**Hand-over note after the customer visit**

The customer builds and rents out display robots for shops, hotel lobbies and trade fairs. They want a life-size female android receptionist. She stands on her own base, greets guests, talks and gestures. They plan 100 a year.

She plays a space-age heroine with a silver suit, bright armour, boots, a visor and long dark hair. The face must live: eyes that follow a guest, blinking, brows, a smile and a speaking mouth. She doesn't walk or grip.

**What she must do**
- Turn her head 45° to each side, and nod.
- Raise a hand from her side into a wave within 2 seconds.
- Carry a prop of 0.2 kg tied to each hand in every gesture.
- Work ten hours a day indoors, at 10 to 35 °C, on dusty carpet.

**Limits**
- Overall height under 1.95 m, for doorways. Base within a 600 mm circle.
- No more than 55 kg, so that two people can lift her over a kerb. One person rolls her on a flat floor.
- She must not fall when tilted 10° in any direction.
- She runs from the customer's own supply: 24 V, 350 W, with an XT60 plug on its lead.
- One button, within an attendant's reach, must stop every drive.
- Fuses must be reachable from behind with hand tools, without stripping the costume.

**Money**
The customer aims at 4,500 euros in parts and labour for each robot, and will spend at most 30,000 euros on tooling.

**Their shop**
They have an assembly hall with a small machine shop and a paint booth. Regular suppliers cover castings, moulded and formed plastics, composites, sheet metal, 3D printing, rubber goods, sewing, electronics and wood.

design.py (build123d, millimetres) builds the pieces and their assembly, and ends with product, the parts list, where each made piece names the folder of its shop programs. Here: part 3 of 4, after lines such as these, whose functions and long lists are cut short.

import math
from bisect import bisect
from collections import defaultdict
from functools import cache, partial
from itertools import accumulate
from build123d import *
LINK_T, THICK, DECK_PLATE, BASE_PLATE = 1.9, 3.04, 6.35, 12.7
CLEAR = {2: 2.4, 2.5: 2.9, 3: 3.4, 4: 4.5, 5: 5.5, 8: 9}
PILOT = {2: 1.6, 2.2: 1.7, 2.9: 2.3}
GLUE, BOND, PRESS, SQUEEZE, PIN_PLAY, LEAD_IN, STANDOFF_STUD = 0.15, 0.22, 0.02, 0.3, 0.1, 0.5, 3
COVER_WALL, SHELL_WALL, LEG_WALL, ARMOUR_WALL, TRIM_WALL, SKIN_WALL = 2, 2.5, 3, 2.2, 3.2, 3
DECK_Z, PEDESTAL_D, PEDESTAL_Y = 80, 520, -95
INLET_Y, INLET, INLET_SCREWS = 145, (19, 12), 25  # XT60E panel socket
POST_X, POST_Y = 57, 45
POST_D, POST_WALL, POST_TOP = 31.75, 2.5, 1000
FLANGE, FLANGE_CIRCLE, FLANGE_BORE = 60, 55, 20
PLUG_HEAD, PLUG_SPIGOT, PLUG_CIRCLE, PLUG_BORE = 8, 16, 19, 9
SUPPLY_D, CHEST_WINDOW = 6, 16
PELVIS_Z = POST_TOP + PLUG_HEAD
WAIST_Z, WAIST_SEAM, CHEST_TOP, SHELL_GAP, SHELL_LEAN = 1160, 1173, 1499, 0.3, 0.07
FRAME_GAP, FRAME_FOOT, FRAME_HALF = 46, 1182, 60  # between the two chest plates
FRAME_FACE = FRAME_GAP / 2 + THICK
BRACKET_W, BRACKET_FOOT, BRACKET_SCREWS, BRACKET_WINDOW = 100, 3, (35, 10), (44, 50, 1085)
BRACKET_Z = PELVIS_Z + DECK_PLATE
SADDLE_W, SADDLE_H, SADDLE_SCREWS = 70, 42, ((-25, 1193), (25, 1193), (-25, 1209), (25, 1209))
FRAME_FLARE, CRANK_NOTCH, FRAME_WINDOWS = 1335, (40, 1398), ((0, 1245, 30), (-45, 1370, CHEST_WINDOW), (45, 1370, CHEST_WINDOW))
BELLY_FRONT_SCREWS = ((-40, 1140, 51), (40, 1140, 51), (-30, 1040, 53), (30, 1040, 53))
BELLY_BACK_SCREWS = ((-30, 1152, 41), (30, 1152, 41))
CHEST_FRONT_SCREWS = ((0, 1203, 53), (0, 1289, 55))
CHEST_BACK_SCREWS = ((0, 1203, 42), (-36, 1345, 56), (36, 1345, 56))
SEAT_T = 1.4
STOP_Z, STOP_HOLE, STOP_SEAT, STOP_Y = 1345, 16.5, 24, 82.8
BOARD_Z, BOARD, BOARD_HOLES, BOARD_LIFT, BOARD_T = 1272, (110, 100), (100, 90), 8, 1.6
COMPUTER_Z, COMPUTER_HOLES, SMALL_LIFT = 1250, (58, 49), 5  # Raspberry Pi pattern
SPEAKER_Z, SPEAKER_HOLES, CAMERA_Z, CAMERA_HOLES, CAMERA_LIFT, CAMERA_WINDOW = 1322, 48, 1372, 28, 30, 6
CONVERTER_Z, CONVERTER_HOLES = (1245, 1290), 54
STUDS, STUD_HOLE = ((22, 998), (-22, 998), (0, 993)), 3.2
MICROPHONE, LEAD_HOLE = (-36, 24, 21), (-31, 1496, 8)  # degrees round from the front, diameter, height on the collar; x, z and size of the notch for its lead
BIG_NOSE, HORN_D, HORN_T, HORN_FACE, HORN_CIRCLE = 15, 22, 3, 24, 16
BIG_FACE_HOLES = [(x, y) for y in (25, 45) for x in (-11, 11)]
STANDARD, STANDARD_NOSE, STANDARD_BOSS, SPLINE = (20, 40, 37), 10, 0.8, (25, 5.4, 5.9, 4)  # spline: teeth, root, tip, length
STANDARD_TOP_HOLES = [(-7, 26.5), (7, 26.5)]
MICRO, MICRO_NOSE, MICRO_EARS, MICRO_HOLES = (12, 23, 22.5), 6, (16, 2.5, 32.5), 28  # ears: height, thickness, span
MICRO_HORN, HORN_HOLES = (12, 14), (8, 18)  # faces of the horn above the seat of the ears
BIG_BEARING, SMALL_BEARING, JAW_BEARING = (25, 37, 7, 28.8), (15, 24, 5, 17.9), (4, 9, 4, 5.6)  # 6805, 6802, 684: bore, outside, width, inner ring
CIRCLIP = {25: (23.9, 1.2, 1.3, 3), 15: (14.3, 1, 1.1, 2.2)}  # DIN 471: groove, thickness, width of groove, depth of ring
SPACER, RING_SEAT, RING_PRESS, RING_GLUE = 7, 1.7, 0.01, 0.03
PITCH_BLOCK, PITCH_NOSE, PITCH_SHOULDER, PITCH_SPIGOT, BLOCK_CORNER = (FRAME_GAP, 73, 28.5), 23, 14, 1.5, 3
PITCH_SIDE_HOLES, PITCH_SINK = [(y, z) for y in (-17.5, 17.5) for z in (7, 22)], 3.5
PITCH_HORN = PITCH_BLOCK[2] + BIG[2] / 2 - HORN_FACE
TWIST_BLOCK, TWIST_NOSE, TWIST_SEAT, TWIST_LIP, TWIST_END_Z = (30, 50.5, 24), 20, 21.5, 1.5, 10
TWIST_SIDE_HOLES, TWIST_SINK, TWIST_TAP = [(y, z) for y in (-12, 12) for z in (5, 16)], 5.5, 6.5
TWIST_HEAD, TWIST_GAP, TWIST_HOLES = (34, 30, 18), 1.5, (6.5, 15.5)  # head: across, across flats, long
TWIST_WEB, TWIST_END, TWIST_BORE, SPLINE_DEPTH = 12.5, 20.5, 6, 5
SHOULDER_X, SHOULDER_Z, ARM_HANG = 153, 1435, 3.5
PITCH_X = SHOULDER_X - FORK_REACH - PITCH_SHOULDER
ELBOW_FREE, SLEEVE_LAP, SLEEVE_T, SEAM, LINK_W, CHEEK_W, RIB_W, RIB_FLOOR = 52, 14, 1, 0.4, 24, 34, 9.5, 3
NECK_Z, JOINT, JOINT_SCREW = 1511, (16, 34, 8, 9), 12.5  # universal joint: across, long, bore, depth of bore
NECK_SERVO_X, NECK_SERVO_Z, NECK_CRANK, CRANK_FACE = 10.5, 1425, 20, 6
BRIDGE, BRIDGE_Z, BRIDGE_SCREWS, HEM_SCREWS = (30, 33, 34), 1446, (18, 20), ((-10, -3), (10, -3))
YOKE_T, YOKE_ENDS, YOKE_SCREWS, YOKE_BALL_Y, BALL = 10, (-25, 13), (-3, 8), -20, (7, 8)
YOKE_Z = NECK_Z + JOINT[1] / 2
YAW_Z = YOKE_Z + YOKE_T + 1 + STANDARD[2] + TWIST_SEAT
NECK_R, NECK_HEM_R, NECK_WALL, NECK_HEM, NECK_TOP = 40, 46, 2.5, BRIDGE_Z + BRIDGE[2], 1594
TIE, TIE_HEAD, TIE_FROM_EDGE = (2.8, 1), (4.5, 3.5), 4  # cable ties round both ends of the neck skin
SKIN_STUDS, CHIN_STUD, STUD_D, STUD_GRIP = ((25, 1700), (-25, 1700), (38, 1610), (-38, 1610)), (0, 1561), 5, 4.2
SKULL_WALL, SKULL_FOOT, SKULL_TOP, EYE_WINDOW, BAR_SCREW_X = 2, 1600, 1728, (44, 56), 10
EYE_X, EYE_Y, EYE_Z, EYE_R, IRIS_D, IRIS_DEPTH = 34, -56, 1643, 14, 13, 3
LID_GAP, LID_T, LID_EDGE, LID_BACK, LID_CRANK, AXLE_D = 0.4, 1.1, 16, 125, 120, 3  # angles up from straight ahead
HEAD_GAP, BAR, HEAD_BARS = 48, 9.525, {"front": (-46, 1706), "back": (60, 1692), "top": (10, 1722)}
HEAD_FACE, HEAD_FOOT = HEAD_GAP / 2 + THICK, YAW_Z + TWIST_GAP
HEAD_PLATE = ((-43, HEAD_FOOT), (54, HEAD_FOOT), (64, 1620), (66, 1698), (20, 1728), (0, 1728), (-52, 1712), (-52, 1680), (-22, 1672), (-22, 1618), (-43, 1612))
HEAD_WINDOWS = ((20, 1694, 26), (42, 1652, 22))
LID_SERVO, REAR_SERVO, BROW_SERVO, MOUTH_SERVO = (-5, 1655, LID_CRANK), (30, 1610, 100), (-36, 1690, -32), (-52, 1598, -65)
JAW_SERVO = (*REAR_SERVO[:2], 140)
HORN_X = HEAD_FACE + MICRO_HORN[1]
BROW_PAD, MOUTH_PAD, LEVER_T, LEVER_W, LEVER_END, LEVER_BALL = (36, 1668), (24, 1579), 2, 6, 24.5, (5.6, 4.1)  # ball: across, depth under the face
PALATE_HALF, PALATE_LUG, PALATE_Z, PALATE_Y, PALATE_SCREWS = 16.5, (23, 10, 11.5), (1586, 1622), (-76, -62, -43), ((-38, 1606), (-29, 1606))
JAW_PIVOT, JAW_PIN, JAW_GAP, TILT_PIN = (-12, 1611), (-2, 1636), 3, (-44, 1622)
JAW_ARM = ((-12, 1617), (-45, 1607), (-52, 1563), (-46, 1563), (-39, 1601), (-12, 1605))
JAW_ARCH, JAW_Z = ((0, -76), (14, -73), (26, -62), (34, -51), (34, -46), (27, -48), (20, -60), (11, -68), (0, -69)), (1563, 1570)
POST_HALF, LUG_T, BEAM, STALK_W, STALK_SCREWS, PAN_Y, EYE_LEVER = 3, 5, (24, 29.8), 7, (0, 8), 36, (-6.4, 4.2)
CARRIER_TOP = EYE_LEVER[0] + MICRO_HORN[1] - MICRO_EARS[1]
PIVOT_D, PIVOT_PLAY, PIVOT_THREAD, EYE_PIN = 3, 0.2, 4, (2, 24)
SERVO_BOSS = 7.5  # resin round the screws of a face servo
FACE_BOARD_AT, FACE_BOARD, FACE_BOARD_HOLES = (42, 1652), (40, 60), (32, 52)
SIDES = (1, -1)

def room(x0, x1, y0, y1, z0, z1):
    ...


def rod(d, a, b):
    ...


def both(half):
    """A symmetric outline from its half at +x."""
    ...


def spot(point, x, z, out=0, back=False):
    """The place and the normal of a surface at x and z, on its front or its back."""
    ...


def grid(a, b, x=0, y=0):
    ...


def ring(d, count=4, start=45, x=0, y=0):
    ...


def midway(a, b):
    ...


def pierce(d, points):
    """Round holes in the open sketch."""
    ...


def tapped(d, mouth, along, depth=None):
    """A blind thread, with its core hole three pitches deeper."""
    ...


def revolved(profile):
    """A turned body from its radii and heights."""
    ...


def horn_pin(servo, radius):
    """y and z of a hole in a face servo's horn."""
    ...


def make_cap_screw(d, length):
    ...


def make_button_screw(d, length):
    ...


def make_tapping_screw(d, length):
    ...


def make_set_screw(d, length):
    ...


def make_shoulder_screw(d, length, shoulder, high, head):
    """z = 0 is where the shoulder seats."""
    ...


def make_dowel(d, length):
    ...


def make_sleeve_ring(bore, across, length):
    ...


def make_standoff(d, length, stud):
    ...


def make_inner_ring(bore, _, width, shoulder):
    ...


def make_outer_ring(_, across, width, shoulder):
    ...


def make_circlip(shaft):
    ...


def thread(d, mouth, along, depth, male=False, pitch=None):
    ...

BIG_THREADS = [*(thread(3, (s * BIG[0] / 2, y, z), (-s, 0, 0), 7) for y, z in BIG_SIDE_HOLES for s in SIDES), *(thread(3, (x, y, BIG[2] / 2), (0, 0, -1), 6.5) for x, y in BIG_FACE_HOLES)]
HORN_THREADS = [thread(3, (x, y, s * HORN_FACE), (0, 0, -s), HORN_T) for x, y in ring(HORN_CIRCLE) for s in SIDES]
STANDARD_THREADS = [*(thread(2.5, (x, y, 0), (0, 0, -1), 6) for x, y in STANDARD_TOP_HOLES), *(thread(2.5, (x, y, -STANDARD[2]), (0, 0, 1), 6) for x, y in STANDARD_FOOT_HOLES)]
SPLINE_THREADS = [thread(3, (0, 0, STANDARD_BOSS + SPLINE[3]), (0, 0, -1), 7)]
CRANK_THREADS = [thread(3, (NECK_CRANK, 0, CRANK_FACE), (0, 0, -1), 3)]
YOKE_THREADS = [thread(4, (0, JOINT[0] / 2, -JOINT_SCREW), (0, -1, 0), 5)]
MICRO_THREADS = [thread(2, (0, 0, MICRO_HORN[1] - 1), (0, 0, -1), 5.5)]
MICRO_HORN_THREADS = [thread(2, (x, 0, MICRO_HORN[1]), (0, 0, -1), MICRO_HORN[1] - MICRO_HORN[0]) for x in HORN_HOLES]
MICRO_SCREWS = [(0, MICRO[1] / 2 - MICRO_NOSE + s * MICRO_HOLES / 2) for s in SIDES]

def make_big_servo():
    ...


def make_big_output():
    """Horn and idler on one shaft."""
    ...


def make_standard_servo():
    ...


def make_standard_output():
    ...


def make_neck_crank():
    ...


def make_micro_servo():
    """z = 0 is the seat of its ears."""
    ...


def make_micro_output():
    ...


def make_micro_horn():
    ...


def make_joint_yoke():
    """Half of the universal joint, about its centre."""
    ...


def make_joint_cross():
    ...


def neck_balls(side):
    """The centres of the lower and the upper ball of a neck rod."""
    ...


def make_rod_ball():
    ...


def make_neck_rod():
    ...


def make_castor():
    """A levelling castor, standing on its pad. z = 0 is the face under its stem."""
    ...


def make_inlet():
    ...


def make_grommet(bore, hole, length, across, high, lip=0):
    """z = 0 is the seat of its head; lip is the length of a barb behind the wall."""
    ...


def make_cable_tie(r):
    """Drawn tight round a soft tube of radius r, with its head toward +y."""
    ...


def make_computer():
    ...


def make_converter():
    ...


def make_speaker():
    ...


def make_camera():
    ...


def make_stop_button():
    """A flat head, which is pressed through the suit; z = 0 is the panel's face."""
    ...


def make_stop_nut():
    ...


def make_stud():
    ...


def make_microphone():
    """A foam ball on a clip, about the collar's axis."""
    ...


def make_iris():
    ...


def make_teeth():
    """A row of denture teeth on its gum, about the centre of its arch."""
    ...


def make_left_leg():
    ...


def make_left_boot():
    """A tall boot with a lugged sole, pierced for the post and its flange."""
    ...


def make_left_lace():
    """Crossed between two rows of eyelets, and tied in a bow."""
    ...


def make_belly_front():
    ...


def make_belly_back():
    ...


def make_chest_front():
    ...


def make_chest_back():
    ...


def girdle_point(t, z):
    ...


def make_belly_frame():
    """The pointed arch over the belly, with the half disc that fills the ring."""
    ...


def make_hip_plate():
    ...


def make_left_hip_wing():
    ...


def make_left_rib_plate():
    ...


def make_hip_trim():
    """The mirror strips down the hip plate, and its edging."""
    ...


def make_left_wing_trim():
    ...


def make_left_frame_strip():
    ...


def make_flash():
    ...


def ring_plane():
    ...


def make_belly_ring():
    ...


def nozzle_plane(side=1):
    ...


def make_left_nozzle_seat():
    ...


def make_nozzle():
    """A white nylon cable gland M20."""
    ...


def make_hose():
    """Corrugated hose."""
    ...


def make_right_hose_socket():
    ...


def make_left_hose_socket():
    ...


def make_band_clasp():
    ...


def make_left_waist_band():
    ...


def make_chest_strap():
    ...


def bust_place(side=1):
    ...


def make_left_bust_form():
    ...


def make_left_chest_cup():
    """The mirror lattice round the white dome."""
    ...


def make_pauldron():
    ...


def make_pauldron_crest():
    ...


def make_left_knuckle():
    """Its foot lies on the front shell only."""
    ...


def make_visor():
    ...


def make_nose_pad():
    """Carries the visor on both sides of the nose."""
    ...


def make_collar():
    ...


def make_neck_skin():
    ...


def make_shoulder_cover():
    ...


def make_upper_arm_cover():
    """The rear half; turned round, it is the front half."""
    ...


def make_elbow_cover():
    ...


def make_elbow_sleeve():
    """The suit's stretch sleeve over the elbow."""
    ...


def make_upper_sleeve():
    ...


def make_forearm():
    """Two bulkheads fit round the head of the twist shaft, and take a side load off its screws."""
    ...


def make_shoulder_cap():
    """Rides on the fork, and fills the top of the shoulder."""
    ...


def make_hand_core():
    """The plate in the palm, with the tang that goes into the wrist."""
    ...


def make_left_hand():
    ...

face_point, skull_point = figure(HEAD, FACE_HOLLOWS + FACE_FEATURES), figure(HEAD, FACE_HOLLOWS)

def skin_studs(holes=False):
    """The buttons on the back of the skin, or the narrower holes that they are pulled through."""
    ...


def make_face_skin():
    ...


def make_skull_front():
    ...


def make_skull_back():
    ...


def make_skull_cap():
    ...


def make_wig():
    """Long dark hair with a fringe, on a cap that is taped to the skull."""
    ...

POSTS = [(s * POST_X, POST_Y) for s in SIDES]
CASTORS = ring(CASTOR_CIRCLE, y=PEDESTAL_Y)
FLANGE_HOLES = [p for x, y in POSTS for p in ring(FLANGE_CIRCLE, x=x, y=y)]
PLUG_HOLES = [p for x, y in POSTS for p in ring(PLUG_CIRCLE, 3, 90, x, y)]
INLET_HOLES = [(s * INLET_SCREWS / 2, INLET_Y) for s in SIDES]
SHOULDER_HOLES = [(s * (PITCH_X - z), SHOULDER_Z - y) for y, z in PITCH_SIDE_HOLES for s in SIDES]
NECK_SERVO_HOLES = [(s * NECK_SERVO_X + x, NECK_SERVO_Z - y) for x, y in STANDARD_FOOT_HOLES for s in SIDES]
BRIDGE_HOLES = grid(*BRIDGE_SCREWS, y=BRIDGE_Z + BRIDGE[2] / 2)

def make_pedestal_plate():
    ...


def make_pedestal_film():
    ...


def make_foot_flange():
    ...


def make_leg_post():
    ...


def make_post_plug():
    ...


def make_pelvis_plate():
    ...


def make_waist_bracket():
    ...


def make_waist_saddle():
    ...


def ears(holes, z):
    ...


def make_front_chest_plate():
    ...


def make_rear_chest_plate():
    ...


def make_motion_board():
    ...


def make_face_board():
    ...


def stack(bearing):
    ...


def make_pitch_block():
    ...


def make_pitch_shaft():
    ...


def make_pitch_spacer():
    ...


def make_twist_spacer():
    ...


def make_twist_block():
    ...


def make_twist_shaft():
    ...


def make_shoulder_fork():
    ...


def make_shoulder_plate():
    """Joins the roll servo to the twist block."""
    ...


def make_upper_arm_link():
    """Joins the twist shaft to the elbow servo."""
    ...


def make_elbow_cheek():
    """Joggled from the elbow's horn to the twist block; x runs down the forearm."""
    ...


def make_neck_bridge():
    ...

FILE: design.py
def make_neck_yoke():
    half = TWIST_BLOCK[0] / 2
    with BuildPart() as block:
        with BuildSketch():
            with Locations((0, sum(YOKE_ENDS) / 2)):
                RectangleRounded(2 * half, YOKE_ENDS[1] - YOKE_ENDS[0], 2)
            Circle((JOINT[2] - PRESS) / 2, mode=Mode.SUBTRACT)
        extrude(amount=YOKE_T)
        add([cut for y in (*YOKE_SCREWS, YOKE_BALL_Y) for s in SIDES for cut in tapped(3, (s * half, y, YOKE_T / 2), (-s, 0, 0))], mode=Mode.SUBTRACT)
    return block.part


def make_neck_plate():
    """Joins the yoke to the yaw block; y and z of the figure lie on x and y."""
    wide = YAW_Z - TWIST_BLOCK[2]
    with BuildPart() as plate:
        with BuildSketch():
            Polygon((YOKE_SCREWS[0] - 5, YOKE_Z), (YOKE_ENDS[1], YOKE_Z), (CHEEK_W / 2, wide), (CHEEK_W / 2, YAW_Z), (-CHEEK_W / 2, YAW_Z), (-CHEEK_W / 2, wide), align=None)
            fillet(vertices(), 3)
            pierce(CLEAR[3], [*((y, YOKE_Z + YOKE_T / 2) for y in YOKE_SCREWS), *((y, YAW_Z - z) for y, z in TWIST_SIDE_HOLES)])
        extrude(amount=THICK)
    return plate.part


def make_hem_ring():
    """Holds the hem of the neck skin under the collar."""
    r = NECK_HEM_R - NECK_WALL + SQUEEZE
    with BuildPart() as hem:
        with BuildSketch():
            with Locations((0, -8)):
                Rectangle(BRIDGE[0], 2 * r, align=(Align.CENTER, Align.MIN))
            Circle(r - 1, mode=Mode.INTERSECT)
            Circle(JOINT[2] / 2 + 0.5, mode=Mode.SUBTRACT)
            pierce(CLEAR[3], HEM_SCREWS)
        extrude(amount=RIB_FLOOR)
        add(revolved([(r - 3, 0), (r, 0), (r, 7), (r - 1, 8), (r - 3, 8)]))
    return hem.part


def make_neck_ring():
    """Holds the top of the neck skin; z = 0 is the yaw block's outer face."""
    r, top = NECK_R - NECK_WALL + SQUEEZE, NECK_TOP - YAW_Z
    foot = top - 12
    with BuildPart() as hoop:
        add(revolved([(r - 2.3, foot), (r, foot), (r, top - 1), (r - 1, top), (r - 2.3, top)]))
        add([room(-RIB_W / 2, RIB_W / 2, y0, y1, foot, top) for y0, y1 in ((1 - r, -TWIST_NOSE), (TWIST_BLOCK[1] - TWIST_NOSE + 0.1, r - 1))])
        add([rod(CLEAR[3], (0, 0, -TWIST_END_Z), (0, -r - 1, -TWIST_END_Z)), rod(6.4, (0, -TWIST_NOSE - RIB_FLOOR, -TWIST_END_Z), (0, -r - 1, -TWIST_END_Z))], mode=Mode.SUBTRACT)
    return hoop.part


# ---------------------------------------------------------------- head frame and face mechanism

PLATE_SERVOS = (LID_SERVO, REAR_SERVO, BROW_SERVO)
EYE_CENTRE = (EYE_Y, EYE_Z, LID_CRANK)
LID_PINS = horn_pin(LID_SERVO, HORN_HOLES[1]), horn_pin(EYE_CENTRE, HORN_HOLES[1])
TILT_PINS = horn_pin(REAR_SERVO, HORN_HOLES[1]), TILT_PIN
JAW_PINS = horn_pin(JAW_SERVO, HORN_HOLES[0]), JAW_PIN
JAW_X = HEAD_FACE + JAW_GAP
SERVO_WINDOW = (MICRO[0] + 0.4, MICRO[1] + 0.4)


def make_head_plate():
    """y and z of the figure lie on x and y."""
    with BuildPart() as plate:
        with BuildSketch():
            Polygon(*HEAD_PLATE, align=None)
            fillet(vertices(), 3)
            with Locations(*[(y + MICRO[1] / 2 - MICRO_NOSE, z) for y, z, _ in PLATE_SERVOS]):
                Rectangle(*SERVO_WINDOW[::-1], mode=Mode.SUBTRACT)
            pierce(2, [(y + along, z) for y, z, _ in PLATE_SERVOS for _, along in MICRO_SCREWS])
            pierce(2.5, grid(*FACE_BOARD_HOLES, *FACE_BOARD_AT))
            pierce(3, [JAW_PIVOT])
            pierce(CLEAR[3], [*HEAD_BARS.values(), *PALATE_SCREWS, *((0, YAW_Z + z) for z in TWIST_HOLES)])
            for y, z, d in HEAD_WINDOWS:
                pierce(d, [(y, z)])
        extrude(amount=THICK)
    return plate.part


def make_head_bar():
    with BuildPart() as bar:
        Box(HEAD_GAP, BAR, BAR)
        with Locations(*[(s * BAR_SCREW_X, 0) for s in SIDES]):
            Hole(3 / 2)
        add([cut for s in SIDES for cut in tapped(3, (s * HEAD_GAP / 2, 0, 0), (-s, 0, 0))], mode=Mode.SUBTRACT)
    return bar.part


def make_palate():
    """Carries the upper teeth, the servos of the mouth's corners and the post of the eyes."""
    (low, high), (tip, front, back), (y, z, _) = PALATE_Z, PALATE_Y, MOUTH_SERVO
    with BuildPart() as palate:
        with BuildSketch(Plane.XY.offset(low)):
            Polygon(*both([(PALATE_HALF - 6, tip), (PALATE_HALF, tip + 6), (PALATE_HALF, back)]), align=None)
        extrude(amount=2)
        with BuildSketch(Plane.YZ):
            Polygon((front, low), (back, low), (back, high), (front, high), align=None)
            with Locations((y, z + MICRO[1] / 2 - MICRO_NOSE)):
                Rectangle(*SERVO_WINDOW, mode=Mode.SUBTRACT)
            pierce(PILOT[2.2], [(y, z + along) for _, along in MICRO_SCREWS])
        extrude(amount=PALATE_HALF, both=True)
        add(room(SERVO_BOSS - PALATE_HALF, PALATE_HALF - SERVO_BOSS, front, back, low + 2, high - 2), mode=Mode.SUBTRACT)
        for s in SIDES:
            with BuildSketch(Plane.YZ.offset(s * HEAD_GAP / 2)):
                with Locations(midway(*PALATE_SCREWS)):
                    RectangleRounded(*PALATE_LUG[:2], 2)
                pierce(PILOT[2.9], PALATE_SCREWS)
            extrude(amount=-s * PALATE_LUG[2])
        with BuildSketch(Plane.YZ):
            Polygon((front, high), (EYE_Y + 7, high), (EYE_Y + 4, EYE_Z), (EYE_Y - 4, EYE_Z), align=None)
            with Locations((EYE_Y, EYE_Z)):
                Circle(4)
            pierce(AXLE_D + PIVOT_PLAY, [(EYE_Y, EYE_Z)])
        extrude(amount=POST_HALF, both=True)
    return palate.part


def make_eye_carrier():
    """Tilts on the axle of the eyes, with the pan servo on its back."""
    middle, edge = PAN_Y + MICRO[1] / 2 - MICRO_NOSE, EYE_X + STALK_W / 2 + 0.3
    pin = (TILT_PIN[0] - EYE_Y, TILT_PIN[1] - EYE_Z)
    with BuildPart() as carrier:
        with BuildSketch(Plane.XY.offset(THICK / 2)):
            Polygon(*both([(HORN_X, BEAM[0]), (HORN_X, BEAM[1]), (MICRO[0] / 2 + 3, BEAM[1]), (MICRO[0] / 2 + 3, middle + 17.5)]), align=None)
            with Locations((0, middle)):
                Rectangle(*SERVO_WINDOW, mode=Mode.SUBTRACT)
            pierce(PILOT[2.2], [(0, PAN_Y + along) for _, along in MICRO_SCREWS])
            pierce(CLEAR[2], [(s * (EYE_X - x), sum(BEAM) / 2) for x in STALK_SCREWS for s in SIDES])
        extrude(amount=CARRIER_TOP - THICK / 2)
        with BuildSketch(Plane.XY.offset(THICK / 2)):
            with Locations((0, middle)):
                Rectangle(8, 35)
                Rectangle(*SERVO_WINDOW, mode=Mode.SUBTRACT)
            pierce(PILOT[2.2], [(0, PAN_Y + along) for _, along in MICRO_SCREWS])
        extrude(amount=CARRIER_TOP - THICK / 2 - SERVO_BOSS)
        for s in SIDES:
            with BuildSketch(Plane.YZ.offset(s * (POST_HALF + 0.3))):
                Polygon((0, -2), (BEAM[0] + 1, THICK / 2), (BEAM[0] + 1, CARRIER_TOP), (0, 4), align=None)
                Circle(4)
                Circle(AXLE_D / 2 + 0.1, mode=Mode.SUBTRACT)
            extrude(amount=s * LUG_T)
        with BuildSketch(Plane.YZ.offset(edge)):
            Polygon((BEAM[0], CARRIER_TOP), (BEAM[0], -12), (pin[0] - 2, pin[1] + 2), (pin[0] + 2, pin[1] - 2), (BEAM[1], -14), (BEAM[1], CARRIER_TOP), align=None)
            with Locations(pin):
                Circle(3)
            pierce(PILOT[2], [pin])
        extrude(amount=HORN_X - edge)
        add(rod(5.4, (HORN_X - PIVOT_THREAD - 0.5, *pin), (edge, *pin)))
        add(rod(PILOT[2], (0, *pin), (HORN_X, *pin)), mode=Mode.SUBTRACT)
    return carrier.part


def make_eye_stalk():
    """Reaches from the carrier to the centre of an eye."""
    half, tail = STALK_W / 2, -STALK_SCREWS[1] - STALK_W / 2
    with BuildPart() as stalk:
        with BuildSketch():
            Polygon((-half, 0), (half, 0), (half, BEAM[1]), (tail, BEAM[1]), (tail, BEAM[0]), (-half, BEAM[0]), align=None)
            Circle(half)
            Circle((EYE_PIN[0] + PIN_PLAY) / 2, mode=Mode.SUBTRACT)
            pierce(2, [(-x, sum(BEAM) / 2) for x in STALK_SCREWS])
        extrude(amount=THICK / 2, both=True)
    return stalk.part


def make_eyeball():
    with BuildPart() as eye:
        Sphere(EYE_R)
        with BuildSketch(Plane.XY.offset(EYE_LEVER[0])):
            with Locations((0, HORN_HOLES[1] / 2)):
                SlotCenterToCenter(HORN_HOLES[1], LEVER_W, rotation=90)
            pierce(PILOT[2], [(0, HORN_HOLES[1])])
        extrude(amount=EYE_LEVER[1])
        with BuildSketch():
            for turn in (-32, 0, 32):
                SlotCenterPoint(Vector(0, 8).rotate(Axis.Z, turn), Vector(0, 16).rotate(Axis.Z, turn), STALK_W + 0.6)
            Polygon((0, 0), (-14, 20), (14, 20), align=None)
        extrude(amount=THICK / 2 + PIVOT_PLAY, both=True, mode=Mode.SUBTRACT)
        add([rod(EYE_PIN[0] + PIVOT_PLAY, (0, 0, -EYE_R), (0, 0, EYE_PIN[1] / 2)), rod(IRIS_D, (0, -EYE_R, 0), (0, IRIS_DEPTH - EYE_R, 0))], mode=Mode.SUBTRACT)
    return eye.part


def make_left_lid():
    """A shell over the eye, with its hub toward the nose and its crank on top."""
    inner, outer, hub = EYE_R + LID_GAP, EYE_R + LID_GAP + LID_T, POST_HALF + LUG_T + 0.6 - EYE_X
    pin = horn_pin((0, 0, LID_CRANK), HORN_HOLES[1])
    with BuildPart() as lid:
        add(Solid.make_sphere(outer, Plane.YZ))
        with BuildSketch(Plane.YZ.offset(-outer)):
            Polygon((0, 0), *(horn_pin((0, 0, a), 3 * outer) for a in (LID_EDGE, 70, LID_BACK)), align=None)
        extrude(amount=2 * outer - 2, mode=Mode.INTERSECT)
        add(rod(7, (hub, 0, 0), (1 - inner, 0, 0)))
        with BuildSketch(Plane.YZ.offset(HORN_X - EYE_X)):
            SlotCenterPoint(horn_pin((0, 0, LID_CRANK), HORN_HOLES[1] - 2), pin, 5.4)
            pierce(PILOT[2], [pin])
        extrude(amount=-5)
        add([Solid.make_sphere(inner, Plane.YZ), rod(AXLE_D + 0.2, (hub, 0, 0), (0, 0, 0))], mode=Mode.SUBTRACT)
    return lid.part


def flat_link(pins):
    length = math.dist(*pins)
    with BuildPart() as link:
        with BuildSketch():
            with Locations((length / 2, 0)):
                SlotCenterToCenter(length, LEVER_W + 0.5)
            pierce(PIVOT_D + PIVOT_PLAY, [(0, 0), (length, 0)])
        extrude(amount=LINK_T)
    return link.part


def make_lid_link():
    return flat_link(LID_PINS)


def make_tilt_link():
    return flat_link(TILT_PINS)


def make_jaw_link():
    return flat_link(JAW_PINS)


def make_tie_bar():
    """Joins the levers of both eyes; the pin of the pan servo runs in its slot."""
    with BuildPart() as bar:
        with BuildSketch():
            SlotCenterToCenter(2 * EYE_X, LEVER_W + 0.5)
            with Locations((0, 2.5)):
                RectangleRounded(9, 14, 3)
                SlotCenterToCenter(6.5, PIVOT_D + PIVOT_PLAY, rotation=90, mode=Mode.SUBTRACT)
            pierce(PIVOT_D + PIVOT_PLAY, [(s * EYE_X, 0) for s in SIDES])
        extrude(amount=LINK_T)
    return bar.part


def make_jaw():
    low, high = JAW_Z
    chin = spot(skull_point, *CHIN_STUD)[0].Y + SKIN_WALL + 2
    with BuildPart() as jaw:
        with BuildSketch(Plane.XY.offset(low)):
            Polygon(*both(JAW_ARCH), align=None)
        extrude(amount=high - low, dir=(0, 0, 1))
        add(room(-6, 6, chin, JAW_ARCH[-1][1], CHIN_STUD[1] - 4.5, low + 2))
        for s in SIDES:
            with BuildSketch(Plane.YZ.offset(s * JAW_X)):
                Polygon(*JAW_ARM, align=None)
                with Locations(JAW_PIVOT):
                    Circle(7)
                if s < 0:
                    SlotCenterPoint(midway(JAW_PIVOT, JAW_PIN), JAW_PIN, 8)
                pierce(JAW_BEARING[1] + RING_GLUE, [JAW_PIVOT])
            extrude(amount=JAW_BEARING[2], dir=(s, 0, 0))
        add(rod(7, (-JAW_X, *JAW_PIN), (-HORN_X, *JAW_PIN)))
        add([rod(PILOT[2], (5 - HORN_X, *JAW_PIN), (-HORN_X, *JAW_PIN)), skin_studs(holes=True)[-1]], mode=Mode.SUBTRACT)
    return jaw.part


def skin_lever(servo, x, pad):
    """Screwed on a servo's horn; the ball on its finger sits in a dimple of the skin, with silicone adhesive."""
    end = Vector(x + LEVER_T / 2, *horn_pin(servo, LEVER_END))
    tip = spot(skull_point, *pad, -LEVER_BALL[1])[0]
    with BuildPart() as lever:
        with BuildSketch(Plane.YZ.offset(x)):
            SlotCenterPoint(horn_pin(servo, (HORN_HOLES[0] + LEVER_END) / 2), horn_pin(servo, LEVER_END), LEVER_W)
            pierce(CLEAR[2], [horn_pin(servo, r) for r in HORN_HOLES])
        extrude(amount=LEVER_T)
        for step in (Solid.make_sphere(2.7, Plane(end, z_dir=tip - end)), rod(3.8, end, tip), Solid.make_sphere(LEVER_BALL[0] / 2, Plane(tip, z_dir=tip - end))):
            add(step)
    return lever.part


def make_left_brow_lever():
    return skin_lever(BROW_SERVO, HORN_X, BROW_PAD)


def make_left_mouth_lever():
    return skin_lever(MOUTH_SERVO, PALATE_HALF + MICRO_HORN[1], MOUTH_PAD)


# ---------------------------------------------------------------- the right side's own pieces


def make_right_boot():
    return mirror(make_left_boot(), Plane.YZ)


def make_right_lace():
    return mirror(make_left_lace(), Plane.YZ)


def make_right_leg():
    return mirror(make_left_leg(), Plane.YZ)


def make_right_hip_wing():
    return mirror(make_left_hip_wing(), Plane.YZ)


def make_right_rib_plate():
    return mirror(make_left_rib_plate(), Plane.YZ)


def make_right_wing_trim():
    return mirror(make_left_wing_trim(), Plane.YZ)


def make_right_frame_strip():
    return mirror(make_left_frame_strip(), Plane.YZ)


def make_right_nozzle_seat():
    return mirror(make_left_nozzle_seat(), Plane.YZ)


def make_right_waist_band():
    return mirror(make_left_waist_band(), Plane.YZ)


def make_right_bust_form():
    return mirror(make_left_bust_form(), Plane.YZ)


def make_right_chest_cup():
    return mirror(make_left_chest_cup(), Plane.YZ)


def make_right_knuckle():
    return mirror(make_left_knuckle(), Plane.YZ)


def make_right_hand():
    return mirror(make_left_hand(), Plane.YZ)


def make_right_lid():
    return mirror(make_left_lid(), Plane.YZ)

def make_right_brow_lever():
    return mirror(make_left_brow_lever(), Plane.YZ)


def make_right_mouth_lever():
    return mirror(make_left_mouth_lever(), Plane.YZ)


# ---------------------------------------------------------------- list of pieces

STEEL, SHEET, ALLOY = "mild steel S235", "aluminium 5052-H32", "aluminium 6061-T6"
SUIT, TIGHTS, WHITE, MIRROR, FLESH, CREAM = "#d6ced4 paint", "#c9b6c8 paint", "#f0ebe8 paint", "chrome paint", "#ecc9b8 plastic", "#e6dcc4 plastic"
BLACK, ANODISED, PLAIN_RESIN = "black plastic", "anodised aluminium", "#e4e0d6 plastic"
PIECES, MAKERS = {}, {}


def made(material, finish, *makers, **more):
    for make in makers:
        folder = make.__name__.removeprefix("make_")
        name = folder.replace("_", " ").capitalize()
        PIECES[name], MAKERS[name] = {"folder": folder, "material": material, "finish": finish, **more}, make


def bought(name, make, sold_as, material=None, finish=None, grams=None, **more):
    given = {"material": material, "finish": finish, "grams": grams}
    PIECES[name], MAKERS[name] = {"bought": sold_as, **{k: v for k, v in given.items() if v}, **more}, make
    return name


def cap_screw(d, length, lock="thread lock"):
    return bought(f"Cap screw M{d}x{length} with {lock}", partial(make_cap_screw, d, length), f"ISO4762 M{d}x{length}")


def patch_screw(d, length):
    """For cases of ABS, which liquid thread lock would crack."""
    return cap_screw(d, length, "nylon patch")


def button_screw(d, length, locked=True):
    return bought(f"Button screw M{d}x{length}" + " with thread lock" * locked, partial(make_button_screw, d, length), f"ISO7380 M{d}x{length}")


def tapping_screw(d, length):
    return bought(f"Tapping screw {d}x{length}", partial(make_tapping_screw, d, length), f"TAPPING {d}x{length}")


def dowel(d, length):
    return bought(f"Dowel {d}x{length}", partial(make_dowel, d, length), f"ISO2338 {d}x{length}")


def standoff(d, length):
    threads = [thread(d, (0, 0, 0), (0, 0, -1), STANDOFF_STUD, True), thread(d, (0, 0, length), (0, 0, -1), min(2.5 * d, length - 1))]
    return bought(f"Standoff M{d}x{length}", partial(make_standoff, d, length, STANDOFF_STUD), f"hexagon standoff M{d} x {length}, male and female, cut to length", "steel C45", "zinc steel", threads=threads)


def list_pieces():
    made(STEEL, "#c4c6ca paint", make_pedestal_plate)
    made("PET", BLACK, make_pedestal_film)
    made(STEEL, "black paint", make_foot_flange, make_leg_post, make_post_plug)
    made(STEEL, "zinc steel", make_waist_bracket, make_waist_saddle, make_shoulder_fork)
    made(SHEET, "aluminium", make_pelvis_plate, make_front_chest_plate, make_rear_chest_plate, make_shoulder_plate, make_upper_arm_link, make_elbow_cheek, make_neck_plate,
         make_head_plate, make_eye_stalk, make_lid_link, make_tilt_link, make_jaw_link, make_tie_bar)
    made(ALLOY, ANODISED, make_pitch_block, make_pitch_shaft, make_twist_block, make_twist_shaft, make_neck_bridge, make_neck_yoke)
    made(ALLOY, "aluminium", make_pitch_spacer, make_twist_spacer, make_head_bar)
    made("FR4", "green", make_motion_board, make_face_board)
    made("PVC", TIGHTS, make_left_leg, make_right_leg)
    made("ABS", SUIT, make_belly_front, make_belly_back, make_chest_front, make_chest_back)
    made("resin", SUIT, make_shoulder_cap, make_shoulder_cover, make_upper_arm_cover, make_elbow_cover, make_forearm, make_left_knuckle, make_right_knuckle)
    made("resin", WHITE, make_belly_frame, make_hip_plate, make_left_hip_wing, make_right_hip_wing, make_belly_ring, make_left_nozzle_seat, make_right_nozzle_seat,
         make_left_hose_socket, make_right_hose_socket, make_band_clasp, make_left_bust_form, make_right_bust_form, make_eyeball)
    made("resin", MIRROR, make_left_rib_plate, make_right_rib_plate, make_hip_trim, make_left_wing_trim, make_right_wing_trim, make_left_frame_strip, make_right_frame_strip, make_flash,
         make_left_waist_band, make_right_waist_band, make_chest_strap, make_left_chest_cup, make_right_chest_cup, make_pauldron, make_pauldron_crest)
    made("resin", PLAIN_RESIN, make_hem_ring, make_neck_ring, make_palate, make_eye_carrier, make_jaw, make_left_brow_lever, make_right_brow_lever, make_left_mouth_lever,
         make_right_mouth_lever, make_skull_front)
    made("resin", "#342a28 plastic", make_skull_back, make_skull_cap)
    made("resin", "#dcb0a4 paint", make_left_lid, make_right_lid)
    made(SHEET, "aluminium", make_hand_core)
    made("silicone", FLESH, make_face_skin, make_neck_skin, make_left_hand, make_right_hand)
    made("PC", "clear", make_visor, flexible=True)
    made("fabric", "#48424c plastic", make_collar)

    for size, torque, grams in (("Large", 12, 165), ("Elbow", 5.9, 150)):
        name = f"bus servo 24 V {torque} N m, steel gears 350:1, 12-bit magnetic encoder, RS-485"
        bought(f"{size} servo", make_big_servo, name, ALLOY, "#303236 paint", grams, threads=BIG_THREADS)
        bought(f"{size} servo output", make_big_output, name, "steel C45", "zinc steel", 28, threads=HORN_THREADS)
    for size, torque, grams in (("Standard", 3.9, 66), ("Light", 2, 58)):
        name = f"bus servo 24 V {torque} N m, steel gears 250:1, 12-bit magnetic encoder, RS-485"
        bought(f"{size} servo", make_standard_servo, name, ALLOY, "#303236 paint", grams, threads=STANDARD_THREADS)
        bought(f"{size} servo output", make_standard_output, name, "steel C45", "zinc steel", 2, threads=SPLINE_THREADS)
    name = "micro servo 6 V 0.3 N m, metal gears, potentiometer"
    bought("Micro servo", make_micro_servo, name, "ABS", BLACK, 13)
    bought("Micro servo output", make_micro_output, name, "brass C360", "brass", 1, threads=MICRO_THREADS)
    bought("Micro horn", make_micro_horn, "single-arm horn for a micro servo, holes tapped M2", ALLOY, ANODISED, 0.8, threads=MICRO_HORN_THREADS)
    bought("Neck crank", make_neck_crank, "servo arm 25T, 20 mm, M3", ALLOY, "red paint", 2.2, threads=CRANK_THREADS)
    for number, sizes in ((6805, BIG_BEARING), (6802, SMALL_BEARING), (684, JAW_BEARING)):
        bought(f"Bearing {number} inner ring", partial(make_inner_ring, *sizes), f"BEARING {number}")
        bought(f"Bearing {number} outer ring", partial(make_outer_ring, *sizes), f"BEARING {number}")
    for d in CIRCLIP:
        bought(f"Circlip {d}", partial(make_circlip, d), f"circlip DIN 471 {d} x {CIRCLIP[d][1]}", "spring steel", "blackened steel", flexible=True)
    bought("Joint yoke", make_joint_yoke, "universal joint 16 x 34, bores 8", "steel C45", "blackened steel", 14, threads=YOKE_THREADS)
    bought("Joint cross", make_joint_cross, "universal joint 16 x 34, bores 8", "steel C45", "blackened steel", 3)
    bought("Set screw M4x4 with thread lock", partial(make_set_screw, 4, 4), "ISO4026 M4x4")
    bought("Neck rod", make_neck_rod, "push rod with two ball ends M3", "stainless steel 304", "stainless steel", 9)
    bought("Rod ball", make_rod_ball, "push rod with two ball ends M3", "stainless steel 304", "stainless steel", 1)
    bought("Pivot screw", partial(make_shoulder_screw, 2, PIVOT_THREAD, PIVOT_D, LINK_T + 2 * PIVOT_PLAY, 4.6), "thread-forming shoulder screw 2 x 4, shoulder 3 x 2.3", "stainless steel 304",
           threads=[thread(2, (0, 0, 0), (0, 0, -1), PIVOT_THREAD, True, -0.6)])
    bought("Horn screw", partial(make_shoulder_screw, 2, 2, PIVOT_D, LINK_T + 2 * PIVOT_PLAY, 4.6), "shoulder screw M2 x 2 with thread lock, shoulder 3 x 2.3", "stainless steel 304",
           threads=[thread(2, (0, 0, 0), (0, 0, -1), 2, True)])
    bought("Jaw screw", partial(make_shoulder_screw, 3, 3, JAW_BEARING[0], JAW_GAP + JAW_BEARING[2], 5.5), "shoulder screw M3 with thread lock, shoulder 4 x 7", "stainless steel 304",
           threads=[thread(3, (0, 0, 0), (0, 0, -1), 3, True)])
    bought("Jaw spacer", partial(make_sleeve_ring, 4.1, 5.5, JAW_GAP - PIVOT_PLAY), "spacer 4.1 x 5.5 x 2.8", "brass C360")
    bought("Head spacer", partial(make_sleeve_ring, 3.2, 8, (HEAD_GAP - TWIST_HEAD[1]) / 2), "spacer 3.2 x 8 x 9", ALLOY)
    bought("Castor", make_castor, "levelling castor 40, stem M8", "aluminium A380", "#e8e4da paint", 400, threads=[thread(8, (0, 0, 0), (0, 0, 1), 12, True)])
    bought("Supply socket", make_inlet, "XT60E panel socket 24 V 30 A", "PA6", "yellow plastic", 7)
    bought("Cord grip", partial(make_grommet, SUPPLY_D, PLUG_BORE, DECK_PLATE + PLUG_HEAD + PLUG_SPIGOT + 2, 10.2, 6), "long grommet and cord grip 6 x 9", "rubber", "black rubber")
    bought("Pedestal grommet", partial(make_grommet, 15, FLANGE_BORE, 12, 26, 2), "flanged grommet 15 x 20", "rubber", "black rubber")
    bought("Chest grommet", partial(make_grommet, 11, CHEST_WINDOW, THICK, 20, 1.5, 2.5), "push-in grommet 11 x 16 for a wall of 3", "rubber", "black rubber")
    for name, r in (("Hem tie", NECK_HEM_R), ("Neck tie", NECK_R)):
        bought(name, partial(make_cable_tie, r), "cable tie 2.8 x 330, cut off at its head", "PA6", "white plastic", flexible=True)
    bought("Nose pad", make_nose_pad, "nose pad for a visor", "PVC", "clear")
    bought("Computer", make_computer, "single-board computer 5 V 15 W with wireless network and USB", "FR4", "green", 55)
    bought("Computer converter", make_converter, "DC-DC converter 24 V to 5 V 5 A", ALLOY, BLACK, 45)
    bought("Face converter", make_converter, "DC-DC converter 24 V to 6 V 10 A", ALLOY, BLACK, 50)
    bought("Loudspeaker", make_speaker, "active USB loudspeaker 5 V 5 W", "ABS", BLACK, 70)
    bought("Camera", make_camera, "USB camera module 5 V 1 W", "FR4", BLACK, 10)
    bought("Stop button", make_stop_button, "latching stop button 16 mm, flat head, 1 NC, 24 V 3 A", "PA6", "red plastic", 16, threads=[thread(16, (0, 0, 0), (0, 0, -1), 12, True, 1)])
    bought("Stop button nut", make_stop_nut, "panel nut M16 x 1", "brass C360", threads=[thread(16, (0, 0, 3), (0, 0, -1), 3, pitch=1)])
    bought("Microphone", make_microphone, "clip-on USB microphone with foam ball", "foam", BLACK, 6, flexible=True)
    bought("Iris", make_iris, "doll's iris 13 mm", "acrylic", "#3a2620 plastic")
    bought("Teeth", make_teeth, "row of denture teeth", "acrylic", "#f4f0e4 plastic")
    bought("Wig", make_wig, "long wig with a fringe, synthetic hair", "fabric", "#2e2220 plastic", 260)
    bought("Elbow sleeve", make_elbow_sleeve, "stretch elbow sleeve", "fabric", "#d6ced4 plastic", 12)
    bought("Upper sleeve", make_upper_sleeve, "stretch arm band", "fabric", "#d6ced4 plastic", 8)
    for side, boot, lace in (("Left", make_left_boot, make_left_lace), ("Right", make_right_boot, make_right_lace)):
        bought(f"{side} boot", boot, f"tall laced boot, {side.lower()}, sole pierced", "leather", CREAM, 650)
        bought(f"{side} lace", lace, "boot lace 2 m", "fabric", "#efe7d4 plastic", 9)
    bought("Hose", make_hose, "corrugated hose 23 mm", "TPE", "#f2eeee plastic", 28, flexible=True)
    bought("Nozzle", make_nozzle, "cable gland M20, white", "PA6", "#f4f0ea plastic", 10)
    bought("Stud", make_stud, "dome stud 9 mm", "brass C260", "chrome")


# ---------------------------------------------------------------- placing and order of assembly

WORLD, UP, DOWN, AHEAD, BEHIND = Location(), (0, 0, 1), (0, 0, -1), (0, -1, 0), (0, 1, 0)
HANDS = ((1, "Left"), (-1, "Right"))
ARMS_OUT = 30  # the arms roll out first, to clear the hose and the shoulder pieces
PLACES, BODIES = defaultdict(list), defaultdict(list)
JOINS, JOINTS, LOOPS, DRIVES, SLINGS = [], [], [], [], []


def point_in(frame, p):
    return (frame * Pos(p)).position


def way_in(frame, way):
    return point_in(frame, way) - frame.position


def numbers(v):
    return [round(c, 4) for c in v]


def looking(origin, z, x=None):
    return Plane(origin, x_dir=x, z_dir=z).location


def copy(name, body, place=WORLD):
    PLACES[name].append(place)
    BODIES[body].append(label := f"{name}-{len(PLACES[name])}")
    return label


def join(how, a, *others):
    JOINS.extend([a, b, how] for b in others)
    return a


def hinge(name, on, moves, frame, axis, span=None, **more):
    JOINTS.append({"name": name, "type": "hinge", "on": on, "moves": moves, "at": numbers(frame.position), "axis": numbers(way_in(frame, axis)), **({"range": list(span)} if span else {}), **more})


def drive(joint, servo, rated, peak, speed, **more):
    DRIVES.append({"joint": joint, "by": servo, "rated": rated, "peak": peak, "speed": speed, **more})


def pair(joint, value):
    return {f"{hand} {joint}": value for _, hand in HANDS}


def routine(*steps):
    poses = accumulate((move for _, move in steps), lambda pose, move: pose | move, initial={d["joint"]: 0 for d in DRIVES})
    rest = next(poses)
    return [*({"move": pose, "seconds": seconds} for pose, (seconds, _) in zip(poses, steps)), {"move": rest, "seconds": 1.2}]


class Bench(list):
    """The steps in which one group is put together."""

    def put(self, copies, way=UP, travel=100, **more):
        self.append({"put": copies, **(more or {"from": numbers(Vector(way).normalized()), "travel": travel})})
        return copies

    def fit(self, name, body, place=WORLD, way=None, travel=100, **more):
        """One copy; it comes along its own z unless another way is given."""
        return self.put([copy(name, body, place)], way or way_in(place, UP), travel, **more)[0]

    def screw(self, name, body, frame, points, out, travel=60):
        return self.put([copy(name, body, frame * looking(p, out)) for p in points], way_in(frame, out), travel)

    def servo(self, name, fixed, turning, place, output=None, way=None, travel=80):
        return self.put([copy(name, fixed, place), copy(f"{name} output", turning, output or place)], way or way_in(place, DOWN), travel)

    def bearing(self, number, fixed, turning, place):
        return self.put([copy(f"Bearing {number} outer ring", fixed, place), copy(f"Bearing {number} inner ring", turning, place)], way_in(place, UP), 40)

    def bring(self, name, bench, way=UP, travel=100, **more):
        self.append({"group": name, "steps": list(bench)})
        self.put([f"@{name}"], way, travel, **more)


def bearing_pair(bench, kind, number, sizes, frame, block, shaft, fixed, turning):
    """Two bearings with their spacer, and the circlip."""
    for z in (0, sizes[2] + SPACER):
        if z:
            bench.fit(f"{kind} spacer", fixed, frame * Pos(0, 0, sizes[2]), travel=40)
        outer, inner = bench.bearing(number, fixed, turning, frame * Pos(0, 0, z))
        join("press", outer, block), join("press", inner, shaft)
    join("snap", bench.fit(f"Circlip {sizes[0]}", turning, frame * Pos(0, 0, stack(sizes)), travel=30), shaft)


def pitch_unit(name, frame, fixed, turning):
    unit, spindle = Bench(), Bench()
    block, shaft = unit.fit("Pitch block", fixed, frame), spindle.fit("Pitch shaft", turning, frame)
    bearing_pair(spindle, "Pitch", 6805, BIG_BEARING, frame, block, shaft, fixed, turning)
    unit.bring(f"{name} spindle", spindle, way_in(frame, DOWN), 40)
    servo = unit.servo("Large servo", fixed, turning, frame * Pos(0, 0, PITCH_HORN + HORN_FACE) * Rot(0, 180, 0))
    unit.screw(cap_screw(3, 30), fixed, frame, [(x, y, PITCH_SINK) for x, y in BIG_FACE_HOLES], DOWN)
    return unit, servo


def horn_bolts(bench, body, frame):
    """Through saddle or fork and the shaft into the horn."""
    bench.screw(cap_screw(3, 45), body, frame, [(x, y, -PITCH_SHOULDER - THICK) for x, y in ring(HORN_CIRCLE)], DOWN, 80)


def twist_unit(frame, fixed, turning, size, turn=0):
    unit, turned = Bench(), frame * Rot(0, 0, turn)
    block, shaft = unit.fit("Twist block", fixed, frame), unit.fit("Twist shaft", turning, turned, way_in(frame, DOWN), 40)
    bearing_pair(unit, "Twist", 6802, SMALL_BEARING, frame * Pos(0, 0, TWIST_LIP), block, shaft, fixed, turning)
    seat = Pos(0, 0, TWIST_SEAT) * Rot(0, 180, 0)
    servo = unit.servo(f"{size} servo", fixed, turning, frame * seat, turned * Rot(0, 0, 180) * seat)
    unit.screw(cap_screw(2.5, 20), fixed, frame, [(x, y, TWIST_SINK) for x, y in STANDARD_TOP_HOLES], DOWN)
    unit.screw(cap_screw(3, 8), turning, frame, [(0, 0, TWIST_WEB)], DOWN)
    return unit, servo


def block_screws(bench, body, frame, s):
    bench.screw(button_screw(3, 8), body, frame, [(s * (TWIST_BLOCK[0] / 2 + THICK), y, z) for y, z in TWIST_SIDE_HOLES], (s, 0, 0))


def side_plate(s, gap, t=THICK):
    """A plate with y and z on its x and y, outside a gap."""
    return Plane.YZ.offset(gap / 2 if s > 0 else -gap / 2 - t).location


def build_stand(line):
    deck = DECK_Z - BASE_PLATE
    plate = line.fit("Pedestal plate", "base", Pos(0, 0, deck))
    line.put([copy("Castor", "base", Pos(x, y, deck) * Rot(0, 0, 225 + 90 * k)) for k, (x, y) in enumerate(CASTORS)], DOWN, 30)
    for (x, y), (_, hand) in zip(POSTS, HANDS):
        post = Bench()
        flange = post.fit("Foot flange", "base", Pos(x, y, DECK_Z))
        tube = post.fit("Leg post", "base", Pos(x, y, DECK_Z + BASE_PLATE))
        join("weld", tube, flange, post.fit("Post plug", "base", Pos(x, y, POST_TOP)))  # TIG, all round; the beads are ground back, and not drawn
        line.bring(f"{hand} post", post)
    line.screw(cap_screw(8, 25), "base", WORLD, [(x, y, deck) for x, y in FLANGE_HOLES], DOWN, 40)
    join("press", line.fit("Pedestal grommet", "base", looking((POST_X, POST_Y, deck), DOWN), travel=30), plate)
    film = join("glue", line.fit("Pedestal film", "base", Pos(0, 0, DECK_Z), travel=1000), plate)
    line.fit("Supply socket", "base", Pos(0, INLET_Y, DECK_Z), travel=30)
    line.screw(cap_screw(3, 12), "base", WORLD, [(x, y, DECK_Z + 3) for x, y in INLET_HOLES], UP)
    for _, hand in HANDS:
        boot = join("glue", line.fit(f"{hand} boot", "base", travel=1000), film)  # boot and leg are held by double-sided tape
        join("glue", line.fit(f"{hand} leg", "base", travel=1000), boot)
    for _, hand in HANDS:
        join("tie", line.fit(f"{hand} lace", "base", in_place="threaded"), f"{hand} boot-1")
    line.fit("Pelvis plate", "base", Pos(0, 0, PELVIS_Z))
    line.screw(cap_screw(5, 16), "base", WORLD, [(x, y, BRACKET_Z) for x, y in PLUG_HOLES], UP)
    join("press", line.fit("Cord grip", "base", Pos(POST_X, POST_Y, BRACKET_Z)), "Post plug-1")


def build_waist(line):
    frame = looking((0, 0, WAIST_Z), DOWN, BEHIND)
    for s in SIDES:
        line.fit("Waist bracket", "base", Pos(0, 0, BRACKET_Z) * Rot(0, 0, 90 * s))
    line.screw(cap_screw(5, 10), "base", WORLD, [(x, y, BRACKET_Z + THICK) for x, y in grid(2 * BRACKET_SCREWS[0], 2 * BRACKET_SCREWS[1])], UP, 160)
    unit, servo = pitch_unit("waist", frame, "base", "chest")
    line.bring("waist unit", unit)
    for s in SIDES:
        line.screw(button_screw(4, 10), "base", frame, [(s * FRAME_FACE, y, z) for y, z in PITCH_SIDE_HOLES], (s, 0, 0))
    line.fit("Waist saddle", "chest", Pos(0, 0, WAIST_Z + PITCH_SHOULDER) * Rot(0, 0, 90))
    horn_bolts(line, "chest", frame)
    hinge("waist", "base", "chest", frame, DOWN, (-30, 30), after=pair("shoulder roll", ARMS_OUT))
    drive("waist", servo, 4, 11, 45)


def shoulder_frame(side):
    return looking((side * PITCH_X, 0, SHOULDER_Z), (-side, 0, 0), (0, side, 0))


def chest_face(s, z, lift=0):
    """The outer face of the front (-1) or the rear (1) chest plate, seen upright."""
    return looking((0, s * (FRAME_FACE + lift), z), (0, s, 0), (-s, 0, 0))


def plate_screws(bench, name, s, points):
    return bench.screw(name, "chest", WORLD, [(x, s * FRAME_FACE, z) for x, z in points], (0, s, 0))


def mount_board(bench, name, body, frame, holes, d, lift, screw):
    bench.screw(standoff(d, lift), body, frame, grid(*holes), UP)
    bench.fit(name, body, frame * Pos(0, 0, lift), travel=40)
    bench.screw(screw, body, frame * Pos(0, 0, lift + BOARD_T), grid(*holes), UP)


def build_chest(line):
    chest, front = Bench(), Bench()
    rear = chest.fit("Rear chest plate", "chest", Plane.XZ.offset(-FRAME_FACE).location)
    join("press", rear, *chest.put([copy("Chest grommet", "chest", looking((x, FRAME_FACE, z), BEHIND)) for x, z, d in FRAME_WINDOWS if d == CHEST_WINDOW], BEHIND, 20))
    for side, hand in HANDS:
        unit, servo = pitch_unit(f"{hand} pitch", shoulder_frame(side), "chest", f"{hand} fork")
        chest.bring(f"{hand} pitch unit", unit, AHEAD)
        hinge(f"{hand} shoulder pitch", "chest", f"{hand} fork", Pos(side * SHOULDER_X, 0, SHOULDER_Z), (-1, 0, 0), (-30, 130), after={f"{hand} shoulder roll": ARMS_OUT})
        drive(f"{hand} shoulder pitch", servo, 5, 12, 90)
    plate_screws(chest, button_screw(4, 10), 1, SHOULDER_HOLES)
    for (side, hand), axes in zip(HANDS, (("neck pitch", "neck roll"), ("neck roll", "neck pitch"))):
        origin = (side * NECK_SERVO_X, FRAME_GAP / 2 - STANDARD[2], NECK_SERVO_Z)
        crank = looking(origin, AHEAD, (side, 0, 0))
        servo = chest.servo("Standard servo", "chest", f"{hand} crank", looking(origin, AHEAD, (-1, 0, 0)), crank, AHEAD)
        chest.fit("Neck crank", f"{hand} crank", crank, travel=20)
        chest.screw(button_screw(3, 6), f"{hand} crank", crank, [(0, 0, CRANK_FACE)], UP)
        hinge(f"{hand} crank", "chest", f"{hand} crank", crank, UP)
        drive(axes[0], servo, 2.4, 7.2, 90, **{"with": axes[1]})  # both cranks work each axis, and these are the torques of both together
    plate_screws(chest, cap_screw(2.5, 8), 1, NECK_SERVO_HOLES)
    bridge = chest.fit("Neck bridge", "chest", Pos(0, 0, BRIDGE_Z))
    plate_screws(chest, button_screw(4, 10), 1, BRIDGE_HOLES)
    join("press", chest.fit(dowel(JOINT[2], 50), "chest", Pos(0, 0, NECK_Z - JOINT[1] / 2 + JOINT[3] - 50)), bridge)
    front.fit("Front chest plate", "chest", Plane.XZ.offset(FRAME_GAP / 2).location)
    for name, z in zip(("Computer converter", "Face converter"), CONVERTER_Z):
        inside = looking((0, -FRAME_GAP / 2, z), BEHIND, (1, 0, 0))
        front.fit(name, "chest", inside)
        front.screw(patch_screw(3, 5), "chest", inside, [(s * CONVERTER_HOLES / 2, 0, 2) for s in SIDES], UP)
    chest.bring("front plate", front, AHEAD)
    plate_screws(chest, button_screw(4, 10), -1, SHOULDER_HOLES)
    line.bring("chest frame", chest)
    for s in SIDES:
        plate_screws(line, button_screw(3, 6), s, SADDLE_SCREWS)
    mount_board(line, "Motion board", "chest", chest_face(1, BOARD_Z), BOARD_HOLES, 3, BOARD_LIFT, button_screw(3, 6))
    mount_board(line, "Computer", "chest", chest_face(-1, COMPUTER_Z), COMPUTER_HOLES, 2.5, SMALL_LIFT, cap_screw(2.5, 5))
    mount_board(line, "Camera", "chest", chest_face(-1, CAMERA_Z), (CAMERA_HOLES, CAMERA_HOLES), 2, CAMERA_LIFT, patch_screw(2, 5))
    line.fit("Loudspeaker", "chest", chest_face(-1, SPEAKER_Z))
    line.screw(patch_screw(3, 5), "chest", chest_face(-1, SPEAKER_Z, 2), ears(SPEAKER_HOLES, 0), UP)


def build_neck(line):
    pivot = Pos(0, 0, NECK_Z)
    for side, hand in HANDS:
        lower, upper = neck_balls(side)
        along = (upper - lower).normalized()
        line.put([copy("Rod ball", f"{hand} crank", looking(lower, AHEAD)), copy("Rod ball", "neck", looking(upper, (side, 0, 0))),
                  copy("Neck rod", f"{hand} rod", looking(lower, along, Vector(BEHIND).cross(along)))], AHEAD)
        line.screw(cap_screw(3, 12), f"{hand} crank", Pos(lower), [(0, -BALL[1] / 2, 0)], AHEAD)
        JOINTS.append({"name": f"{hand} rod", "type": "ball", "on": f"{hand} crank", "moves": f"{hand} rod", "at": numbers(lower), "axis": list(BEHIND)})
        LOOPS.append({"between": [f"{hand} rod", "neck"], "type": "ball", "at": numbers(upper), "axis": [1, 0, 0]})
    hem = line.fit("Hem ring", "chest", Pos(0, 0, NECK_HEM))
    line.screw(button_screw(3, 8), "chest", WORLD, [(x, y, NECK_HEM + RIB_FLOOR) for x, y in HEM_SCREWS], UP)
    yokes = (("chest", pivot * Rot(0, 0, 180)), ("neck", pivot * Rot(0, 180, 90)))
    line.put([*(copy("Joint yoke", body, place) for body, place in yokes), copy("Joint cross", "neck cross", pivot)])
    yoke = Bench()
    block = yoke.fit("Neck yoke", "neck", Pos(0, 0, YOKE_Z))
    join("press", yoke.fit(dowel(JOINT[2], 18), "neck", Pos(0, 0, YOKE_Z - JOINT[3]), DOWN), block)
    line.bring("yoke", yoke)
    for body, place in yokes:
        line.screw("Set screw M4x4 with thread lock", body, place, [(0, JOINT[0] / 2, -JOINT_SCREW)], BEHIND, 15)
    frame = Pos(0, 0, YAW_Z) * Rot(0, 180, 0)
    unit, servo = twist_unit(frame, "neck", "head", "Light")
    for s in SIDES:
        line.screw(cap_screw(3, 14), "neck", Pos(neck_balls(s)[1]), [(s * BALL[1] / 2, 0, 0)], (s, 0, 0))
        unit.fit("Neck plate", "neck", side_plate(s, TWIST_BLOCK[0]), (s, 0, 0))
        block_screws(unit, "neck", frame, -s)
    line.bring("yaw unit", unit)
    for s in SIDES:
        line.screw(button_screw(3, 8), "neck", WORLD, [(s * (TWIST_BLOCK[0] / 2 + THICK), y, YOKE_Z + YOKE_T / 2) for y in YOKE_SCREWS], (s, 0, 0))
    top = line.fit("Neck ring", "neck", Pos(0, 0, YAW_Z))
    line.screw(button_screw(3, 8), "neck", WORLD, [(0, -TWIST_NOSE - RIB_FLOOR, YAW_Z - TWIST_END_Z)], AHEAD)
    neck = join("press", line.fit("Neck skin", "neck", travel=160), hem, top)
    join("tie", line.fit("Hem tie", "chest", Pos(0, 0, NECK_HEM + TIE_FROM_EDGE) * Rot(0, 0, -90), in_place="tied"), neck)
    join("tie", line.fit("Neck tie", "neck", Pos(0, 0, NECK_TOP - TIE_FROM_EDGE), in_place="tied"), neck)
    SLINGS.append([neck, "chest", "neck"])
    hinge("neck pitch", "chest", "neck cross", pivot, (1, 0, 0), (-25, 25))
    hinge("neck roll", "neck cross", "neck", pivot, BEHIND, (-15, 15))
    hinge("neck yaw", "neck", "head", frame, DOWN, (-50, 50))
    drive("neck yaw", servo, 0.7, 2, 120)


def close_trunk(line):
    back = Bench()
    back.fit("Chest back", "chest")
    back.fit("Stop button", "chest", looking((0, STOP_Y + SEAT_T, STOP_Z), BEHIND))
    back.fit("Stop button nut", "chest", looking((0, STOP_Y, STOP_Z), AHEAD))
    for name, body, s, screws in (("Belly front", "base", -1, BELLY_FRONT_SCREWS), ("Belly back", "base", 1, BELLY_BACK_SCREWS),
                                  ("Chest front", "chest", -1, CHEST_FRONT_SCREWS), ("Chest back", "chest", 1, CHEST_BACK_SCREWS)):
        out = (0, s, 0)
        line.put([copy(standoff(3, length), body, looking((x, s * FRAME_FACE, z), out)) for x, z, length in screws], out, 30)
        if name == "Chest back":
            line.bring("back", back, out, 150)
        else:
            line.fit(name, body, way=out, travel=150)
        line.screw(button_screw(3, 6, locked=False), body, WORLD, [(x, s * (FRAME_FACE + length + SEAT_T), z) for x, z, length in screws], out)
    collar = join("glue", line.fit("Collar", "chest", Pos(0, 0, CHEST_TOP), travel=150), "Chest front-1")
    join("clamp", line.fit("Microphone", "chest", Pos(0, 0, CHEST_TOP) * Rot(0, 0, MICROPHONE[0]), travel=25), collar)


def fit_armour(line):
    def bond(name, body, to, place=WORLD, way=AHEAD):
        return join("glue", line.fit(name, body, place, way, 120), to)

    frame, hip = bond("Belly frame", "base", "Belly front-1"), bond("Hip plate", "base", "Belly front-1")
    bond("Belly ring", "base", frame, ring_plane().location)
    bond("Hip trim", "base", hip), bond("Flash", "base", hip)
    for x, z in STUDS:
        bond("Stud", "base", hip, looking(spot(girdle_point, x, z, GLUE + ARMOUR_WALL + 0.2)[0], AHEAD))
    bond("Band clasp", "chest", "Chest front-1"), bond("Chest strap", "chest", "Chest front-1")
    sockets = []
    for side, hand in HANDS:
        wing, ribs = bond(f"{hand} hip wing", "base", "Belly front-1"), bond(f"{hand} rib plate", "base", "Belly front-1")
        bond(f"{hand} wing trim", "base", wing), bond(f"{hand} frame strip", "base", frame)
        nozzle = nozzle_plane(side)
        bond("Nozzle", "base", bond(f"{hand} nozzle seat", "base", wing), nozzle.location, nozzle.z_dir)
        sockets.append(bond(f"{hand} hose socket", "base", ribs, way=(side, -0.5, 0)))
        bond(f"{hand} waist band", "chest", "Chest front-1")
        out = way_in(bust_place(side), AHEAD)
        bond(f"{hand} chest cup", "chest", bond(f"{hand} bust form", "chest", "Chest front-1", bust_place(side), out), bust_place(side), out)
    join("glue", line.fit("Hose", "base", in_place="threaded"), *sockets)  # it is bent, and its ends are pushed into their cups


def arm_frames(side):
    """The frame of the hanging arm, and the same with x outward."""
    hang = Pos(side * SHOULDER_X, 0, SHOULDER_Z) * Rot(0, -side * ARM_HANG, 0)
    return hang, hang * Rot(0, 0, 90 - 90 * side)
